We sell vacuum controllers to people who run backing lines and load locks, and they still have to buy the sensor elsewhere. I want our own Pirani gauge head, 2,000 a year, at no more than 90 euros for parts and assembly. It should read from 0.001 mbar up to atmosphere, and within 25% between 0.1 and 10 mbar, in rooms from 10 to 60 °C. Air and nitrogen only. The lines are dusty, so a clogged head must be cleanable without opening the electrics, and a burnt-out one must be repairable.

It clamps to a DN 10 ISO-KF port with the usual centring ring (10 mm bore). Leave 11 mm behind the sealing face for the clamp. The gas opening should stand 15 to 25 mm inside the port, clear of the dirt at the joint. Ports sit close together: at most 35 mm across, 105 mm out from the sealing face and 175 g. It gets baked at 90 °C, and someone will put 6 bar of nitrogen on it. People also hang on the cable, so take 120 N at the connector in any direction. No 1 mm wire may get into the electrics. The controller exists: supply, return and two sense lines, up to 10 V and 60 mA. It raises the supply until the sense lines agree. Its cable ends in a four-pole bayonet plug to IEC 60130-9, with a nose of 11.8 mm, for 1.5 mm pins on a 7 mm circle.

We have CNC lathes and mills, a press, a small sheet-metal corner, spot and laser welding, and a clean assembly room. Outside we can use moulders, foundries, wire formers, platers, painters, board houses and the vacuum and electronics catalogues.

**Design reasoning**

**A hot wire that fits in 105 mm**

The head measures how much heat a wire loses to the gas. The controller balances two sense lines, so the head is a passive bridge with the wire in one arm. I want about 90 ohms cold, enough to dominate the leads. In 10 micrometre tungsten that takes about 123 mm of wire (0.000056 ohm mm × 123 / 0.0000785 mm² = 88 ohms). Straight, it is longer than the whole space behind the port. Coiled to 0.15 mm across in 280 turns, it spans 25 mm.

The bridge puts 100 ohms in series with the wire. The other side has 6.49 kohm and a 1 kohm trimmer above about 8.9 kohm. At mid-trim it balances with the wire at 100 × 8.9 / 7.0 = 127 ohms, near 120 °C. Even with a cold wire, 10 V drives only 10 / 188 = 53 mA through it and under 1 mA through the other side, inside the controller's 60 mA.

**Keeping the room out of the reading**

With the wire held at 120 °C, a wall going from 10 to 60 °C cuts the temperature difference from 110 to 60 K, a 45% error. Fixed resistors alone therefore can't meet 25%. Part of the lower arm becomes a 5 kohm nickel sensor bonded into the body. It rises about 21 ohms per kelvin, which the bridge ratio of 70 turns into 0.3 ohm at the wire, or roughly 0.75 K per kelvin of wall.

**One thick wall for the cell**

The wall must be even in temperature, carry every seat and hold the flange. Stainless is the usual vacuum choice and resists scratches better. But the body has about 34 cm³ of metal: 270 g in stainless, 91 g in aluminium. With 175 g for the whole head, it is aluminium 6061-T6.

The measuring bore is 6 mm. The coil hangs 1.2 mm off its axis, with 1.7 mm to the nearest wall. The holder that carries its lower end is 0.8 mm nickel wire, welded to the second feedthrough pin and cranked across to meet the coil.

**Gas in, dust out**

The opening stands 20 mm inside the port on a tube 9.5 mm across, which passes the centring ring with 0.25 mm a side. Turned in one piece with the body, the tube would leave a slot only 1.35 mm wide in which to bore the flange's 12.2 mm recess. So the tube is separate and screws in with M9 x 0.75. It is stainless 304, which galls less in dry aluminium than an aluminium tube would.

That thread also solves the dust. The tube's end clamps an 8 x 2 mm porous bronze disc against a seat in the body. A 6 mm key in the tip undoes it from the port side, and the disc comes out without the cap being touched. The tube's shoulder stays 0.3 mm off the body, so the thread traps no gas.

**A wire that can be replaced**

Feedthroughs sealed permanently into the body would make a burnt wire scrap the body too. Instead the wire hangs from a small stainless header on an O-ring. A bake at 90 °C allows FKM. The header rests metal to metal on a shoulder, leaving a gland 1.15 mm deep for the 1.5 mm cord: 0.35 / 1.5 = 23% squeeze.

Screws round the header would need a flange reaching about 9.3 mm from the axis (5.5 mm of gland plus a 3.8 mm M2 head). The well to let it in would cut into the temperature sensor's hole, which starts at 8.9 mm. One M15 x 1 brass ring clamps it instead. At 4 N m it gives about 4 / (0.2 × 0.015) = 1,300 N, against 57 N from 6 bar over the 11 mm gland. A dowel keys the header, so the turning ring can't twist the pins out of line with the board.

A custom glass-sealed header would cost its own tooling. Two catalogue feedthroughs, laser welded into a turned header, serve the 90 euros better.

**The cable's pull**

A bought panel receptacle takes the cable plug; moulding our own contacts in isn't worth a tool at 2,000 a year. It sits keyed in the cap's roof, with its flange inside, so a pull bears on the roof.

The cap stands on the body's shoulder, over a 24 mm spigot. Two M3 set screws in the spigot stand out into holes in the cap as pins. Their inner ends press on the neck of the brass ring and lock it too. The worst load is a slanting 120 N at the connector's end, 30 mm above the cap's seat. It tips the cap about the shoulder's edge, 13.7 mm out, on a lever of √(30² + 13.7²) = 33 mm: 120 × 33 / 13.7 = 289 N for two screws that share evenly. When the pull is askew to their line, one screw takes up to 0.6 of that, about 175 N. On a 1.3 mm lever and the 2.4 mm thread root that is about 170 MPa; annealed 304 yields near 210. Uneven play in the cap's holes would load one screw more; that split must be worked out before release, or harder screws ordered. The body's neck, 13.8 mm across at its turned line over a 9 mm thread, sees 120 × 85 / 211 = 48 MPa; 6061-T6 yields near 240.

**Wiring under the cap**

The 23.5 mm board lies on the spigot, where feedthrough pins and sensor legs reach it directly. Four twisted wires join it to the receptacle through a small plug. Their 62 mm loop lets the cap be plugged in while lifted 45 mm, which leaves 34 mm for fingers. A bead of epoxy on the receptacle's back keeps pulls off the solder cups.

**How the pieces are made**

- Body: turned from bar. Most faces are seats, threads or seals, so a casting would still be machined nearly all over. Header seat, gland and ring thread are bored from the same end.
- Inlet tube, header and retaining ring: turned, then broached, keyed or slotted.
- Sleeve: turned from tube and painted separately, so that no paint comes near the vacuum faces. It also hides the dowel's hole.
- Washer: laser cut. Holder: formed wire.
- Cap: moulded in glass-filled PBT. The keyed roof hole and side holes would be extra milling on each of 2,000 machined caps.
- Bridge board: from a board house, with its tracks on top, away from the body.
- Bought: feedthroughs, filament, filter, O-ring, sensor, receptacle with nut, dowel, screws, and the lead's wire and plug.

**Order of assembly**

1. Weld the feedthroughs into the header and leak test it. Then weld the holder to one pin, and the filament to the other pin and the holder's foot.
2. Press the dowel into the body, then the sleeve over it. Fit the filter and tighten the tube to 1 N m.
3. Lower the header with its O-ring over the dowel, add washer and ring, tighten to 4 N m and leak test.
4. Bond the sensor, then screw down and solder the board.
5. Solder and anchor the lead at the receptacle, and fix the receptacle in the cap with its nut.
6. Trim on a test lead. Plug in, lower the cap with one clockwise turn to coil the wires, and fit the set screws.

**Check against the brief**

- 0.001 mbar to atmosphere: to be tested. At the lowest pressures, room temperature may shift the reading by a factor of two; the buyer must say whether that will do.
- 25% from 0.1 to 10 mbar, 10 to 60 °C: to be tested; I estimate about 16% from temperature. The sum is still to be done near 10 mbar, where heat loss changes little with pressure.
- Air and nitrogen: met, they conduct heat within 2% of each other.
- Port, centring ring and clamp: met; 12.5 mm is free behind the sealing face.
- Opening 15 to 25 mm inside: met, 20 mm.
- 35 mm across, 105 mm out: met, 31 and 93 mm.
- 175 g: met, about 150 g.
- 6 bar: to be tested. The header's clamp has ample margin; welds and glass need a proof test. The user's clamp and centring ring must be rated for it too.
- Bake at 90 °C: to be tested on a whole head. The board's plug is rated 105 °C.
- 120 N at the connector: to be tested. The neck holds by the sum above; the screws' split, receptacle, nut and cap are unproven.
- 1 mm wire: met with the cable plugged in. The widest gaps are 0.3 mm round the set screws and 0.2 mm under the cap. Missed without the plug: the receptacle's contacts can be touched. It needs a cover, which isn't in the model yet, or the buyer's word that plugged in is enough.
- Controller: met, about 55 of 60 mA with the wire at 10 °C, and 7.3 of 10 V at atmosphere.
- Cable plug: the receptacle has its pin pattern and a 12 mm socket for its nose; the fit of bayonet and key is to be tested.
- Cleaning without opening the electrics: met for the filter. A dirty cell means opening the head, unless tests show that the wire survives a rinse from the port side.
- Repair after burn-out: met, but slow, because the board must be unsoldered.
- 90 euros: not costed; it needs quotes and assembly times. Catalogue feedthroughs and receptacle, bar-turned metal and one moulded piece serve it.

One open risk and one trade-off remain. Only the controller's loop protects the wire, so a fixed 10 V in vacuum could burn it out. If the controller can ever do that, which we must ask, the board needs a limiter. The trimmer can be reached only with the cap off.

design.py (build123d, millimetres) builds the pieces and their assembly, and ends with product, the parts list, where each made piece names the folder of its shop programs. Its other words: bodies: what moves as one, the first standing still; joins: how the copies of a body hold; after: joints that move first; order: each copy with the way it comes from, and how far; stands: false if it is held, hung or bolted down; mounted: what a wall, door or bench holds; along: threaded on before the wire is fixed; yearly: how many are made in a year; spec: the ratings, loads, sizes and flows of such a product; harnesses: wires and cables with their ends, holds and runs, cut to length.

FILE: design.py
"""Passive Pirani vacuum gauge head with a DN 10 ISO-KF flange."""
from math import cos, radians, sin, tan

from build123d import *


EDGE, BREAK = 0.3, 0.1
DRAFT = 0.6
PLAY, MOULD_PLAY = 0.1, 0.2  # fits
LEAD_L, LEAD_STEP, DRILL_POINT = 0.6, 0.2, 118  # lead-ins
LINE_R, LINE_DEPTH = 1, 0.1  # fine turned lines round neck and tube

# Flange: DN 10 ISO-KF (ISO 2861)
FLANGE_D, FLANGE_RIM, FLANGE_TAPER = 30, 3, 15
RECESS_D, RECESS_DEPTH = 12.2, 2.5  # takes the centring ring
NECK_D, NECK_TOP, NECK_R, NECK_LINE = 14, 12.5, 1.2, 8

# Inlet tube: screwed into the body, it clamps the filter
TUBE_D, TUBE_REACH, TUBE_TIP, TUBE_LINE = 9.5, 20, 0.5, 12.5
TUBE_BORE, TUBE_KEY, TUBE_KEY_DEPTH = 6.2, 6.05, 4  # socket for a 6 mm key (ISO 2936)
STUB_D, STUB_PITCH, STUB_L, STUB_TAP_L = 9, 0.75, 9, 9.5  # M9 x 0.75
STUB_CORE, STUB_RELIEF, STUB_NOSE = 7.9, 2, 1
VENT = 0.3  # the shoulder stands off the body, so the thread is open at both ends
FILTER_D, FILTER_T, FILTER_SEAT_D = 8, 2, 8.25
TUBE_SHOULDER = TUBE_REACH + RECESS_DEPTH - VENT
TUBE_L = TUBE_REACH + RECESS_DEPTH + STUB_L
FILTER_SEAT = RECESS_DEPTH + STUB_L + FILTER_T

# Body, measured from the flange face
BARREL_TOP = 63
CELL_D = 6  # measuring bore
SPIGOT_D, SPIGOT_L = 24, 10  # carries the cap
WELL_D, WELL_DEPTH = 15.5, 6
RING_D, RING_PITCH, RING_THREAD_L = 15, 1, 6.7  # M15 x 1
SEAT_D, SEAT_DEPTH = 14, 15  # metal stop of the header
GLAND_D, GLAND_DEPTH = 11, 1.15  # squeezes the O-ring 23%
THROAT_D, THROAT_DEPTH = 7.5, 3  # takes the header's nose and leads the filament in
DOWEL_D, DOWEL_L, DOWEL_HOLE, DOWEL_TIP = 2, 6, 1.98, 5.7  # keys the header
BODY_L = BARREL_TOP + SPIGOT_L
SEAT = BODY_L - SEAT_DEPTH

# Sleeve
SLEEVE_D = 31
SLEEVE_BORE, FOOT_D, FOOT_L, FOOT_PRESS = 27.5, 29, 4, 0.05
SLEEVE_L = BARREL_TOP - NECK_TOP - MOULD_PLAY  # the cap seats on the body alone
BARREL_D = SLEEVE_BORE - PLAY

# Header, its glass feedthroughs and its clamp
ORING_BORE, ORING_CORD = 7, 1.5
HEADER_T, HEADER_NOSE, NOSE_D = 2.5, 2.5, 7.2  # the nose carries the O-ring
EYELET_D, EYELET_HOLE, EYELET_FLANGE_D, EYELET_FLANGE_T = 2.48, 2.5, 3.2, 0.3
BEAD_D, BEAD_L = 2, 2.5
PIN_D, PIN_L, PIN_X, PIN_BELOW = 1, 25, 1.8, 8
WASHER_D, WASHER_T = 13.6, 1.21
RING_BORE, RING_H, RING_CHAMFER, RING_NECK_D, RING_NECK_H = 9, 10.8, 0.7, 13, 5.3
SLOT_W, SLOT_DEPTH = 3, 1.5  # for the forked driver of DIN 546 M8 nuts, which straddles the pins
DOWEL_DEPTH = BARREL_D / 2 - DOWEL_TIP
KEYWAY_W, KEYWAY_FLOOR = DOWEL_D + PLAY, DOWEL_TIP - PLAY

# Filament from the first pin to the cranked foot of the holder, which hangs on the second
WIRE_D, WIRE_R, WIRE_FOOT, WIRE_LAP = 0.8, 1, 2, 3
FILAMENT_D, FILAMENT_SPAN, FILAMENT_LAP = 0.15, 25, 1.6
HOLDER_L = WIRE_LAP + FILAMENT_SPAN
HOLDER_X = PIN_X - (PIN_D + WIRE_D) / 2
FILAMENT_X = (PIN_D + FILAMENT_D) / 2 - PIN_X
CRANK = HOLDER_X - FILAMENT_X - (WIRE_D + FILAMENT_D) / 2

# Screws: ISO 4762 M1.6 for the board, ISO 4026 M3 for the cap
SCREW_D, SCREW_L, SCREW_HEAD_D, SCREW_KEY, SCREW_CLEAR = 1.6, 4, 3, 1.5, 1.8
TAP_DRILL, TAP_DEPTH, TAP_DRILL_DEPTH = 1.25, 4, 5.5
SET_SCREW_D, SET_SCREW_PITCH, SET_SCREW_L, SET_SCREW_SOCKET = 3, 0.5, 8, 2

# Bridge board, its socket and the wall's temperature sensor
BOARD_D, BOARD_T = 23.5, 1
BOARD_SCREW_R, BOARD_SCREW_ANGLE = 9.5, 135
SENSOR_D, SENSOR_L, SENSOR_DEPTH, SENSOR_MOUTH, SENSOR_AT = 2, 10, 12, 3.2, (7, 7)
LEG_D, LEG_L, LEG_PITCH = 0.3, 4, 1.2
HOLE_OVER_LEAD = 0.2
BOARD_SOCKET_AT, TRIMMER_AT = (1, -7.2), (-1.3, 6.8)  # both clear the wires under the solder cups

# Cap
CAP_D, CAP_H, SKIRT_D, SKIRT_H = 30, 22, 30.8, 6
CAP_TOP_D, CAP_BEVEL_H = 25, 1.3
CAP_SCREW_H, CAP_HOLE = 7.5, 3.3
ROOF_T, CEILING_R = 2.5, 1
RIBS, RIB_R, RIB_PRESS = 3, 0.4, 0.1  # crush ribs take up the play at the spigot's top

# Connector: four-pole bayonet receptacle, pins to IEC 60130-9, measured from the cap's ceiling
NUT_D, NUT_H, NUT_R, NOTCH_W, NOTCH_DEPTH, NOTCH_ANGLE = 20.5, 2, 0.6, 2.5, 0.4, 100
BOSS_D, BOSS_PITCH = 18, 0.75  # M18 x 0.75, pitch
SHELL_D, SHELL_PROUD, SOCKET_D = 15.5, 6, 12  # takes a plug's nose of 11.8
LUG_D, LUG_H, LUG_ENTRY, LUG_STOP, LUG_TAIL = 16.8, 1.5, 20, -25, -50
LUG_RAMP = 4  # draws the plug in as its ring turns clockwise
KEY_W, KEY_H, KEY_ANGLE = 2, 1, 215
SHELL_FLANGE_D, SHELL_FLANGE_T, SOCKET_FLOOR = 21, 1.5, 1.5
TAB_W, TAB_R, TAB_H = 2.5, 9.7, 2  # two tabs keep the shell from turning
CONTACT_D, CONTACT_CIRCLE, CONTACT_L, CONTACT_TIP_R = 1.5, 7, 8.8, 0.6
CONTACT_ANGLES = [KEY_ANGLE + a for a in (-120, -60, 60, 120)]  # return, filament, supply, reference
SHANK_D, SHANK_L, CUP_D, CUP_DEPTH = 2, 5, 0.8, 2
COLLAR_D, COLLAR_H = 2.6, 0.8  # the shell's floor lies between this collar and the cup
BOSS_H = ROOF_T + NUT_H
SHELL_H = BOSS_H + SHELL_PROUD

# Cap lead: four twisted wires from the board's socket once round under the shell; heights are over the board
BUNDLE_D, LOOP_R, LOOP_L, CAP_LIFT = 1.7, 9.6, 62, 45  # long enough to plug in under the lifted cap
LOOP_WAY = [(195, 2.6), (150, 4.2), (100, 5), (50, 5.3), (0, 5.5), (-50, 5.7), (-100, 5.9)]  # angle, height
ANCHOR_R, ANCHOR_ANGLE, ANCHOR_HEADING = 8.5, 225, 115  # strain relief on the shell's back, behind its key
TAILS = [(18.5, 6, 160), (13.5, 6.5, 185), (13.5, 5.2, 212), (16.5, 4.8, 208)]  # length, fan radius, angle
FAN_H, BOW_R, BOW_H = 3.8, 2.5, 1.5  # the wires pass beside the feedthrough pins and bow up into the cups

# Heights in the product
Z_SEAT = TUBE_REACH + SEAT
Z_HEADER_TOP = Z_SEAT + HEADER_T
Z_PINS = Z_SEAT - PIN_BELOW
Z_BOARD = TUBE_REACH + BODY_L
Z_BOARD_TOP = Z_BOARD + BOARD_T
Z_CAP = TUBE_REACH + BARREL_TOP
Z_SHELL = Z_CAP + CAP_H - ROOF_T
Z_CONTACT = Z_SHELL + SOCKET_FLOOR
Z_ANCHOR = Z_SHELL - SHELL_FLANGE_T - BUNDLE_D / 2

UP = (Align.CENTER, Align.CENTER, Align.MIN)
DOWN = (Align.CENTER, Align.CENTER, Align.MAX)
SLOPE = tan(radians(DRAFT))


def polar(radius, angle):
    return radius * cos(radians(angle)), radius * sin(radians(angle))


PIN_PLACES = [(-PIN_X, 0), (PIN_X, 0)]
LEG_PLACES = [(SENSOR_AT[0] + side * LEG_PITCH / 2, SENSOR_AT[1]) for side in (-1, 1)]
BOARD_SCREW_PLACES = [polar(BOARD_SCREW_R, BOARD_SCREW_ANGLE + a) for a in (0, 180)]
CONTACT_PLACES = [polar(CONTACT_CIRCLE / 2, a) for a in CONTACT_ANGLES]


def flange_back(diameter):
    """Height of the flange's tapered back at a diameter."""
    return FLANGE_RIM + (FLANGE_D - diameter) / 2 * tan(radians(FLANGE_TAPER))


def half_section(*corners):
    """The face to revolve about Z, from (diameter, height) corners."""
    with BuildSketch(Plane.XZ) as section:
        Polygon(*[(d / 2, z) for d, z in corners], align=None)
    return section.sketch


def rims(builder, *places):
    """The circular edges at the given (diameter, height) places."""
    return [e for e in builder.edges().filter_by(GeomType.CIRCLE)
            if any(abs(2 * e.radius - d) + abs(e.arc_center.Z - z) < 0.001 for d, z in places)]


def side_planes(distance, height):
    """Two opposite planes that face outward along X."""
    return [Plane((side * distance, 0, height), z_dir=(side, 0, 0)) for side in (1, -1)]


def make_body():
    foot = FOOT_D + FOOT_PRESS
    with BuildPart() as body:
        revolve(half_section(
            (0, 0), (FLANGE_D, 0), (FLANGE_D, FLANGE_RIM), (NECK_D, flange_back(NECK_D)), (NECK_D, NECK_TOP),
            (foot, NECK_TOP), (foot, NECK_TOP + FOOT_L - LEAD_L), (foot - 2 * LEAD_STEP, NECK_TOP + FOOT_L),
            (BARREL_D, NECK_TOP + FOOT_L), (BARREL_D, BARREL_TOP), (SPIGOT_D, BARREL_TOP), (SPIGOT_D, BODY_L),
            (0, BODY_L)), Axis.Z)
        fillet(rims(body, (NECK_D, flange_back(NECK_D)), (NECK_D, NECK_TOP)), NECK_R)
        with Locations((0, 0, NECK_LINE)):
            Torus(NECK_D / 2 + LINE_R - LINE_DEPTH, LINE_R, mode=Mode.SUBTRACT)
        # From below: centring recess, the tube's thread and the filter's seat
        for d, depth in (RECESS_D, RECESS_DEPTH), (STUB_D, RECESS_DEPTH + STUB_TAP_L), (FILTER_SEAT_D, FILTER_SEAT):
            Cylinder(d / 2, depth, align=UP, mode=Mode.SUBTRACT)
        # From above: well, thread, header seat, O-ring gland, throat and measuring bore
        with Locations((0, 0, BODY_L)):
            Hole(WELL_D / 2, WELL_DEPTH)
            Hole(SEAT_D / 2, SEAT_DEPTH)
            Hole(GLAND_D / 2, SEAT_DEPTH + GLAND_DEPTH)
            Hole(THROAT_D / 2, SEAT_DEPTH + THROAT_DEPTH)
            with Locations(SENSOR_AT):
                CounterSinkHole((SENSOR_D + PLAY) / 2, SENSOR_MOUTH / 2, SENSOR_DEPTH, 90)
            with Locations(*BOARD_SCREW_PLACES):
                CounterBoreHole(TAP_DRILL / 2, SCREW_D / 2, TAP_DEPTH, TAP_DRILL_DEPTH)
        with Locations((0, 0, BODY_L - WELL_DEPTH)):
            CounterSinkHole(RING_D / 2, WELL_D / 2, RING_THREAD_L, 90)
        with Locations((0, 0, SEAT - THROAT_DEPTH)):
            CounterSinkHole(CELL_D / 2, THROAT_D / 2, SEAT, DRILL_POINT)
        # From the side: the cap's set screws and the header's dowel
        with Locations(*side_planes(SPIGOT_D / 2, BARREL_TOP + CAP_SCREW_H)):
            Hole(SET_SCREW_D / 2, SET_SCREW_L)
        with Locations(Plane((0, BARREL_D / 2, SEAT + HEADER_T / 2), z_dir=(0, 1, 0))):
            Hole(DOWEL_HOLE / 2, DOWEL_DEPTH)
        chamfer(rims(body, (FLANGE_D, 0), (FLANGE_D, FLANGE_RIM), (SPIGOT_D, BODY_L), (WELL_D, BODY_L)), EDGE)
        chamfer(rims(body, (STUB_D, RECESS_DEPTH)), LEAD_STEP)
        chamfer(rims(body, (GLAND_D, SEAT), (THROAT_D, SEAT - GLAND_DEPTH)), BREAK)
    return body.part


def make_inlet_tube():
    start, end, flank = TUBE_SHOULDER + STUB_RELIEF, TUBE_L - STUB_NOSE, (STUB_D - STUB_CORE) / 2
    with BuildPart() as tube:
        revolve(half_section(
            (TUBE_BORE, 0), (TUBE_D, 0), (TUBE_D, TUBE_SHOULDER), (STUB_CORE, TUBE_SHOULDER), (STUB_CORE, start),
            (STUB_D, start), (STUB_D, end - flank), (STUB_CORE, end), (STUB_CORE, TUBE_L), (TUBE_BORE, TUBE_L)), Axis.Z)
        chamfer(rims(tube, (TUBE_D, 0)), TUBE_TIP)
        with Locations((0, 0, TUBE_LINE)):
            Torus(TUBE_D / 2 + LINE_R - LINE_DEPTH, LINE_R, mode=Mode.SUBTRACT)
        with BuildSketch():
            RegularPolygon(TUBE_KEY / 2, 6, major_radius=False)
        extrude(amount=TUBE_KEY_DEPTH, mode=Mode.SUBTRACT)
    return tube.part


def make_filter():
    with BuildPart() as disc:
        Cylinder(FILTER_D / 2, FILTER_T, align=UP)
        chamfer(disc.edges().filter_by(GeomType.CIRCLE), LEAD_STEP)
    return disc.part


def make_sleeve():
    with BuildPart() as sleeve:
        Cylinder(SLEEVE_D / 2, SLEEVE_L, align=UP)
        Hole(SLEEVE_BORE / 2)
        Cylinder(FOOT_D / 2, FOOT_L, align=UP, mode=Mode.SUBTRACT)
        chamfer(rims(sleeve, (SLEEVE_D, 0), (SLEEVE_BORE, FOOT_L)), EDGE)
    return sleeve.part


def make_dowel():
    with BuildPart() as dowel:
        Cylinder(DOWEL_D / 2, DOWEL_L, align=UP)
        chamfer(dowel.edges().filter_by(GeomType.CIRCLE), LEAD_STEP)
    return dowel.part


def make_header():
    with BuildPart() as header:
        Cylinder((SEAT_D - PLAY) / 2, HEADER_T, align=UP)
        chamfer(header.edges().filter_by(GeomType.CIRCLE), LEAD_STEP)
        Cylinder(NOSE_D / 2, HEADER_NOSE, align=DOWN)
        chamfer(rims(header, (NOSE_D, -HEADER_NOSE)), LEAD_STEP)
        with Locations(*PIN_PLACES):
            Hole(EYELET_HOLE / 2)
        with Locations((0, KEYWAY_FLOOR, 0)):
            Box(KEYWAY_W, DOWEL_L, HEADER_T, align=(Align.CENTER, Align.MIN, Align.MIN), mode=Mode.SUBTRACT)
    return header.part


def make_eyelet():
    with BuildPart() as eyelet:
        Cylinder(EYELET_FLANGE_D / 2, EYELET_FLANGE_T, align=UP)
        Cylinder(EYELET_D / 2, HEADER_T + HEADER_NOSE, align=DOWN)
        Hole(BEAD_D / 2)
    return eyelet.part


def make_glass_bead():
    with BuildPart() as bead:
        Cylinder(BEAD_D / 2, BEAD_L, align=DOWN)
        Hole(PIN_D / 2)
    return bead.part


def make_feedthrough_pin():
    with BuildPart() as pin:
        Cylinder(PIN_D / 2, PIN_L, align=UP)
    return pin.part


def make_holder():
    with BuildPart() as holder:
        with BuildLine():
            FilletPolyline((0, 0, 0), (0, 0, CRANK - HOLDER_L), (-CRANK, 0, -HOLDER_L),
                           (-CRANK, 0, -HOLDER_L - WIRE_FOOT), radius=WIRE_R)
        with BuildSketch():
            Circle(WIRE_D / 2)
        sweep()
    return holder.part


def make_filament():
    # 280 turns, stretched from 15 to the span: 2.6 mN keep it straight and ringing at 370 Hz; drawn as a rod
    with BuildPart() as coil:
        Cylinder(FILAMENT_D / 2, FILAMENT_SPAN + 2 * FILAMENT_LAP, align=DOWN)
    return coil.part


def make_o_ring():
    with BuildPart() as ring:
        Torus((ORING_BORE + ORING_CORD) / 2, ORING_CORD / 2)
    return ring.part


def make_washer():
    with BuildPart() as washer:
        Cylinder(WASHER_D / 2, WASHER_T, align=UP)
        Hole(RING_BORE / 2)
    return washer.part


def make_retaining_ring():
    with BuildPart() as ring:
        Cylinder(RING_D / 2, RING_H - RING_NECK_H, align=UP)
        chamfer(ring.edges().filter_by(GeomType.CIRCLE), RING_CHAMFER)
        Cylinder(RING_NECK_D / 2, RING_H, align=UP)
        Hole(RING_BORE / 2)
        with Locations((0, 0, RING_H)):
            Box(RING_D, SLOT_W, SLOT_DEPTH, align=DOWN, mode=Mode.SUBTRACT)
    return ring.part


def make_temperature_sensor():
    with BuildPart() as sensor:
        Cylinder(SENSOR_D / 2, SENSOR_L, align=UP)
        with Locations((0, 0, SENSOR_L)), GridLocations(LEG_PITCH, 0, 2, 1):
            Cylinder(LEG_D / 2, LEG_L, align=UP)
    return sensor.part


def make_bridge_board():
    with BuildPart() as board:
        Cylinder(BOARD_D / 2, BOARD_T, align=UP)
        for places, d in ((BOARD_SCREW_PLACES, SCREW_CLEAR), (PIN_PLACES, PIN_D + HOLE_OVER_LEAD),
                          (LEG_PLACES, LEG_D + HOLE_OVER_LEAD)):
            with Locations(*places):
                Hole(d / 2)
    return board.part


def make_cap():
    ceiling, shoulder, bore = CAP_H - ROOF_T, CAP_H - CAP_BEVEL_H, SPIGOT_D + MOULD_PLAY
    ceiling_d = bore - 2 * SLOPE * (ceiling - SPIGOT_L)
    with BuildPart() as cap:
        revolve(half_section(
            (bore + 2 * SLOPE * SPIGOT_L, 0), (SKIRT_D, 0), (CAP_D, SKIRT_H),
            (CAP_D - 2 * SLOPE * (shoulder - SKIRT_H), shoulder), (CAP_TOP_D, CAP_H), (0, CAP_H),
            (0, ceiling), (ceiling_d, ceiling)), Axis.Z)
        fillet(rims(cap, (ceiling_d, ceiling)), CEILING_R)
        with PolarLocations((SPIGOT_D - RIB_PRESS) / 2 + RIB_R, RIBS, 90):
            Cone(RIB_R - SLOPE * SPIGOT_L, RIB_R + SLOPE * (ceiling - SPIGOT_L), ceiling, align=UP)
        # Keyed hole for the connector
        with BuildSketch(Plane.XY.offset(ceiling)):
            Circle((BOSS_D + MOULD_PLAY) / 2)
            Rectangle(TAB_W + MOULD_PLAY, 2 * TAB_R + MOULD_PLAY)
        extrude(amount=ROOF_T, mode=Mode.SUBTRACT)
        # The set screws stand in these holes as pins
        with Locations(*side_planes(CAP_D / 2, CAP_SCREW_H)):
            Hole(CAP_HOLE / 2, SET_SCREW_L)
    return cap.part


def make_connector_shell():
    depth = SHELL_H - SOCKET_FLOOR
    entry, stop = polar(LUG_D / 2, LUG_ENTRY), polar(LUG_D / 2, LUG_STOP)
    with BuildPart() as shell:
        # Two bayonet lugs with ramped undersides, each ending at a stop rib
        with BuildSketch(Plane.XY.offset(SHELL_H)):
            with BuildLine():
                ThreePointArc(stop, (LUG_D / 2, 0), entry)
                Polyline(entry, (0, 0), stop)
            make_face()
        extrude(amount=-SHELL_PROUD)
        split(bisect_by=Plane.XY.offset(SHELL_H - LUG_H).rotated((LUG_RAMP, 0, 0)))
        with BuildSketch(Plane.XY.offset(SHELL_H)):
            Polygon((0, 0), polar(SHELL_D / 2 + LEAD_STEP, LUG_TAIL), stop, align=None)
        extrude(amount=-SHELL_PROUD)
        add(shell.part.rotate(Axis.Z, 180))
        # Flange, threaded boss and barrel
        revolve(half_section(
            (0, -SHELL_FLANGE_T), (SHELL_FLANGE_D, -SHELL_FLANGE_T), (SHELL_FLANGE_D, 0), (BOSS_D, 0),
            (BOSS_D, BOSS_H), (SHELL_D, BOSS_H), (SHELL_D, SHELL_H), (0, SHELL_H)), Axis.Z)
        chamfer(rims(shell, (BOSS_D, BOSS_H)), EDGE)
        Box(TAB_W, 2 * TAB_R, TAB_H, align=UP)
        # Socket with the plug's key
        with Locations((0, 0, SHELL_H)):
            Hole(SOCKET_D / 2, depth)
        with BuildSketch(Plane.XY.offset(SOCKET_FLOOR)), PolarLocations(SOCKET_D / 2, 1, KEY_ANGLE):
            Rectangle(2 * KEY_H, KEY_W)
        extrude(amount=depth)
        with Locations(*CONTACT_PLACES):
            Hole(CONTACT_D / 2)
    return shell.part


def make_ring_nut():
    with BuildPart() as nut:
        Cylinder(NUT_D / 2, NUT_H, align=UP)
        fillet(rims(nut, (NUT_D, NUT_H)), NUT_R)
        Hole(BOSS_D / 2)
        with PolarLocations(NUT_D / 2, 2):
            Box(2 * NOTCH_DEPTH, NOTCH_W, NUT_H, align=UP, mode=Mode.SUBTRACT)
    return nut.part


def make_contact():
    with BuildPart() as contact:
        revolve(half_section(
            (0, CUP_DEPTH - SHANK_L), (CUP_D, CUP_DEPTH - SHANK_L), (CUP_D, -SHANK_L), (SHANK_D, -SHANK_L),
            (SHANK_D, CUP_DEPTH - SHANK_L), (CONTACT_D, CUP_DEPTH - SHANK_L), (CONTACT_D, 0), (COLLAR_D, 0),
            (COLLAR_D, COLLAR_H), (CONTACT_D, COLLAR_H), (CONTACT_D, CONTACT_L), (0, CONTACT_L)), Axis.Z)
        fillet(rims(contact, (CONTACT_D, CONTACT_L)), CONTACT_TIP_R)
    return contact.part


def make_screw():
    with BuildPart() as screw:
        Cylinder(SCREW_HEAD_D / 2, SCREW_D, align=UP)
        Cylinder(SCREW_D / 2, SCREW_L, align=DOWN)
        with BuildSketch(Plane.XY.offset(SCREW_D)):
            RegularPolygon(SCREW_KEY / 2, 6, major_radius=False)
        extrude(amount=-SCREW_D / 2, mode=Mode.SUBTRACT)
    return screw.part


def make_set_screw():
    with BuildPart() as screw:
        Cylinder(SET_SCREW_D / 2, SET_SCREW_L, align=DOWN)
        chamfer(rims(screw, (SET_SCREW_D, -SET_SCREW_L)), EDGE)
        with BuildSketch():
            RegularPolygon(SCREW_KEY / 2, 6, major_radius=False)
        extrude(amount=-SET_SCREW_SOCKET, mode=Mode.SUBTRACT)
    return screw.part


if __name__ == "__main__":
    eyelet, bead, pin = make_eyelet(), make_glass_bead(), make_feedthrough_pin()
    contact, screw, set_screw = make_contact(), make_screw(), make_set_screw()
    assembly = Compound(children=[
        Location((0, 0, TUBE_REACH)) * make_body(),  # Body-1
        Location((0, 0, 0)) * make_inlet_tube(),  # Inlet tube-1
        Location((0, 0, TUBE_L)) * make_filter(),  # Filter-1
        Location((0, DOWEL_TIP, Z_SEAT + HEADER_T / 2), (-90, 0, 0)) * make_dowel(),  # Dowel-1
        Location((0, 0, TUBE_REACH + NECK_TOP)) * make_sleeve(),  # Sleeve-1
        Location((0, 0, Z_SEAT - GLAND_DEPTH / 2)) * make_o_ring(),  # O-ring-1
        Location((0, 0, Z_SEAT)) * make_header(),  # Header-1
        *[Location((x, y, Z_HEADER_TOP)) * eyelet for x, y in PIN_PLACES],  # Eyelet
        *[Location((x, y, Z_HEADER_TOP)) * bead for x, y in PIN_PLACES],  # Glass bead
        *[Location((x, y, Z_PINS)) * pin for x, y in PIN_PLACES],  # Feedthrough pin
        Location((HOLDER_X, 0, Z_PINS + WIRE_LAP)) * make_holder(),  # Holder-1
        Location((FILAMENT_X, 0, Z_PINS + FILAMENT_LAP)) * make_filament(),  # Filament-1
        Location((0, 0, Z_HEADER_TOP)) * make_washer(),  # Washer-1
        Location((0, 0, Z_HEADER_TOP + WASHER_T)) * make_retaining_ring(),  # Retaining ring-1
        Location((*SENSOR_AT, Z_BOARD - SENSOR_DEPTH)) * make_temperature_sensor(),  # Temperature sensor-1
        Location((0, 0, Z_BOARD)) * make_bridge_board(),  # Bridge board-1
        *[Location((x, y, Z_BOARD_TOP)) * screw for x, y in BOARD_SCREW_PLACES],  # Screw
        Location((0, 0, Z_SHELL)) * make_connector_shell(),  # Connector shell-1
        *[Location((x, y, Z_CONTACT)) * contact for x, y in CONTACT_PLACES],  # Contact
        Location((0, 0, Z_CAP)) * make_cap(),  # Cap-1
        Location((0, 0, Z_CAP + CAP_H), (0, 0, NOTCH_ANGLE)) * make_ring_nut(),  # Ring nut-1
        *[p.location * set_screw for p in side_planes(RING_NECK_D / 2 + SET_SCREW_L, Z_CAP + CAP_SCREW_H)],  # Set screw
    ])

ABOVE, BELOW = [0, 0, 1], [0, 0, -1]
CONTACTS = [f"Contact-{n + 1}" for n in range(len(CONTACT_ANGLES))]
FEEDTHROUGHS = [[f"Eyelet-{n}", f"Glass bead-{n}", f"Feedthrough pin-{n}"] for n in (1, 2)]
FEEDTHROUGH = "weld-in glass-to-metal feedthrough 2.5 x 5, Kovar in sealing glass 8250, nickel-plated pin 1 x 25, 5 A"
RECEPTACLE = "bayonet panel receptacle, 4 pins to IEC 60130-9, rear mount, solder cups, 150 V 5 A"
# Net, colour and amps of the lead's wires; way n of the plug goes to contact n
LINES = [("GND", "black", 0.06), ("FILAMENT", "yellow", 0.001), ("SUPPLY", "red", 0.06), ("REFERENCE", "blue", 0.001)]


def thread(male, d, pitch, start, end):
    return [{"male": male, "d": d, "pitch": pitch, "from": [0, 0, start], "to": [0, 0, end]}]


def tail(number, length, radius, angle):
    """The run of one wire from the anchor into the cup of this contact."""
    x, y = CONTACT_PLACES[number - 1]
    return ["anchor", length, [*polar(radius, angle), Z_BOARD_TOP + FAN_H],
            [x - BOW_R, y, Z_BOARD_TOP + BOW_H], f"cup{number}"]


product = {
    "name": "Pirani vacuum gauge head, DN 10 ISO-KF",
    "yearly": 2000,
    "pieces": {
        "Body": {"folder": "body", "material": "aluminium 6061-T6", "finish": "aluminium",
                 "threads": thread(False, RING_D, RING_PITCH, BODY_L - WELL_DEPTH, BODY_L - WELL_DEPTH - RING_THREAD_L)
                 + thread(False, STUB_D, STUB_PITCH, RECESS_DEPTH, RECESS_DEPTH + STUB_TAP_L)},
        # Stainless, so that the dry thread doesn't gall in the aluminium
        "Inlet tube": {"folder": "inlet_tube", "material": "stainless steel 304", "finish": "bright stainless steel",
                       "threads": thread(True, STUB_D, STUB_PITCH, TUBE_SHOULDER + STUB_RELIEF, TUBE_L - STUB_NOSE)},
        "Sleeve": {"folder": "sleeve", "material": "aluminium 6061-T6", "finish": "#c3c9c9 paint"},
        "Header": {"folder": "header", "material": "stainless steel 304L", "finish": "stainless steel"},
        "Holder": {"folder": "holder", "material": "nickel alloy 200", "finish": "steel"},
        "Washer": {"folder": "washer", "material": "stainless steel 304", "finish": "stainless steel"},
        "Retaining ring": {"folder": "retaining_ring", "material": "brass C360", "finish": "brass",
                           "threads": thread(True, RING_D, RING_PITCH, 0, RING_H - RING_NECK_H)},
        "Bridge board": {"folder": "bridge_board", "material": "FR4", "finish": "green plastic"},
        "Cap": {"folder": "cap", "material": "PBT-GF30", "finish": "#24292a plastic"},
        "Eyelet": {"bought": FEEDTHROUGH, "material": "nickel alloy Kovar", "finish": "steel", "grams": 0.08},
        "Glass bead": {"bought": FEEDTHROUGH, "material": "glass", "finish": "clear", "grams": 0.01},
        "Feedthrough pin": {"bought": FEEDTHROUGH, "material": "nickel alloy Kovar", "finish": "steel", "grams": 0.16},
        "Connector shell": {"bought": RECEPTACLE, "material": "PBT-GF30", "finish": "#24292a plastic", "grams": 2.7,
                            "threads": thread(True, BOSS_D, BOSS_PITCH, TAB_H, BOSS_H)},
        "Contact": {"bought": RECEPTACLE, "material": "brass C360", "finish": "silver", "grams": 0.25},
        "Ring nut": {"bought": "panel receptacle's ring nut M18 x 0.75", "material": "PBT-GF30", "grams": 0.2,
                     "finish": "#24292a plastic", "threads": thread(False, BOSS_D, BOSS_PITCH, 0, NUT_H)},
        "Filament": {"bought": "tungsten filament wire 0.01, coiled 0.15 x 28 as fitted, 88 ohm, 6.2 V 0.26 W",
                     "material": "tungsten", "finish": "steel", "grams": 0.0002},
        "Filter": {"bought": "porous sintered bronze filter disc 8 x 2, 40 um", "material": "sintered bronze",
                   "finish": "bronze", "grams": 0.5},
        "Temperature sensor": {"bought": "nickel PTC temperature sensor 5 kohm, 4110 ppm/K, 1 mA, 2 x 10, two leads",
                               "material": "ceramic Al2O3", "finish": "white plastic", "grams": 0.2},
        "O-ring": {"bought": "ORING 7x1.5", "material": "rubber FKM"},
        "Dowel": {"bought": "ISO2338 2x6", "material": "stainless steel 304"},
        "Screw": {"bought": "ISO4762 M1.6x4", "material": "stainless steel 304", "finish": "blackened steel"},
        "Set screw": {"bought": "ISO4026 M3x8", "material": "stainless steel 304", "finish": "blackened steel"},
    },
    "bodies": {"head": []},
    "joins": [
        ["Dowel-1", "Body-1", "press"],
        ["Sleeve-1", "Body-1", "press"],
        ["Cap-1", "Body-1", "press"],
        *[[name, "Connector shell-1", "press"] for name in CONTACTS],
        # The feedthroughs come with their glass fused to eyelet and pin
        *[[glass, metal, "weld"] for eyelet, glass, pin in FEEDTHROUGHS for metal in (eyelet, pin)],
        # Pulsed laser seams on the vacuum side, at the end away from the glass
        *[[f"Eyelet-{n}", "Header-1", "weld"] for n in (1, 2)],
        # Resistance spot welds
        ["Holder-1", "Feedthrough pin-2", "weld"],
        ["Filament-1", "Feedthrough pin-1", "weld"],
        ["Filament-1", "Holder-1", "weld"],
        ["Temperature sensor-1", "Body-1", "glue"],  # heat-conducting epoxy
        ["Temperature sensor-1", "Bridge board-1", "solder"],
        *[[f"Feedthrough pin-{n}", "Bridge board-1", "solder"] for n in (1, 2)],
    ],
    "harnesses": [{
        "name": "Cap lead", "after": "Connector shell-1",
        "ends": {
            # Polarised crimp plug Molex Pico-Clasp 501330-0400 with gold-plated contacts, 50 V 1 A, 105 C
            "plug": {"board": "Bridge board-1", "ref": "J1", "by": "Pico-Clasp 4", "after": "Screw-2"},
            **{f"cup{n}": {"on": f"Contact-{n}", "by": "solder", "at": [x, y, Z_CONTACT - SHANK_L], "out": BELOW}
               for n, (x, y) in enumerate(CONTACT_PLACES, 1)}},
        # A bead of the sensor's epoxy keys into the twist, and keeps pull and torsion off the solder cups
        "holds": {"anchor": {"by": "glue", "on": "Connector shell-1", "at": [*polar(ANCHOR_R, ANCHOR_ANGLE), Z_ANCHOR],
                             "along": [*polar(1, ANCHOR_HEADING), 0]}},
        "runs": [{"via": ["plug", LOOP_L, *[[*polar(LOOP_R, a), Z_BOARD_TOP + h] for a, h in LOOP_WAY], "anchor"],
                  "cover": "twisted"},
                 *[tail(n, *sizes) for n, sizes in enumerate(TAILS, 1)]],
        # Stranded wire; the PTFE bears soldering and bake-out, and is bought etched so that the epoxy takes
        "wires": [[net, f"plug.{n}", f"cup{n}.1", f"AWG30 PTFE {colour}", amps]
                  for n, (net, colour, amps) in enumerate(LINES, 1)]}],
    "order": [
        {"group": "cell", "steps": [
            {"put": ["Header-1"]},
            *[{"put": unit, "from": ABOVE, "travel": 20} for unit in FEEDTHROUGHS],
            {"put": ["Holder-1"], "from": [0, 1, 0], "travel": 15},
            {"put": ["Filament-1"], "from": [0, -1, 0], "travel": 15},
            {"put": ["O-ring-1"], "from": BELOW, "travel": 40}]},
        {"group": "top", "steps": [
            {"put": ["Connector shell-1", *CONTACTS]},
            # The lead is soldered into the cups and anchored while the shell's back is open; it passes no hole
            {"put": ["Cap-1"], "from": ABOVE, "travel": 40},
            {"put": ["Ring nut-1"], "from": ABOVE, "travel": 15}]},
        {"put": ["Body-1"]},
        # Pressed in with a pin punch until its tip meets a setting plug in the header's seat
        {"put": ["Dowel-1"], "from": [0, 1, 0], "travel": 15},
        {"put": ["Sleeve-1"], "from": ABOVE, "travel": 70},
        {"put": ["Filter-1"], "from": BELOW, "travel": 20},
        # Tightened on the filter to 1 N m
        {"put": ["Inlet tube-1"], "from": BELOW, "travel": 20},
        # Lowered on a guide in line with the bore, the keyway over the dowel
        {"put": ["@cell"], "from": ABOVE, "travel": 60},
        {"put": ["Washer-1"], "from": ABOVE, "travel": 25},
        # Tightened to 4 N m; the dowel keeps the header from turning
        {"put": ["Retaining ring-1"], "from": ABOVE, "travel": 25},
        {"put": ["Temperature sensor-1"], "from": ABOVE, "travel": 20},
        {"put": ["Bridge board-1"], "from": ABOVE, "travel": 15},
        {"put": ["Screw-1", "Screw-2"], "from": ABOVE, "travel": 15},
        # The trimmer is set on a test lead. The cap's lead is plugged in with the cap lifted, its key over the plug;
        # one clockwise turn on the way down coils the lead inside the rim
        {"put": ["@top"], "from": ABOVE, "travel": CAP_LIFT},
        # Tightened to 0.2 N m on the ring's neck, which they lock; nut and screws take locking varnish
        {"put": ["Set screw-1"], "from": [1, 0, 0], "travel": 15},
        {"put": ["Set screw-2"], "from": [-1, 0, 0], "travel": 15},
    ],
    "stands": False,
    "mounted": ["Body-1"],
    "spec": {
        "mates": [["Body-1", "KF10 flange", [0, 0, TUBE_REACH], BELOW]],
        "vacuum": ["Body-1", "Inlet tube-1", "Filter-1", "O-ring-1", "Header-1", *FEEDTHROUGHS[0], *FEEDTHROUGHS[1],
                   "Holder-1", "Filament-1"],
        "mbar": 8e-4, "bar": 9, "bake_c": 100, "range_c": [0, 70], "meets": ["air", "N2"],
        "size": [SLEEVE_D, SLEEVE_D, Z_SHELL + SHELL_H], "grams": 140, "ip": 40,
        "volts": 10, "watts": 0.46,  # the controller's limit; the bridge balances from 0.34 V to 7.3 V at atmosphere
        "hot": {"Filament-1": 170},  # at the top of the range
        "loads": [{"in": "Body-1", "bar": 9},
                  *[{"on": "Connector shell-1", "newtons": 150, "way": way} for way in (ABOVE, [0, 1, 0])]],
        # Gas enters this dead-end cell through the pores of the filter, which is drawn solid
        "flows": [{"of": "air", "in": [0, 0, TUBE_L + 2 * FILTER_T], "out": [0, -CELL_D / 4, Z_PINS], "bore": 2}],
    },
}
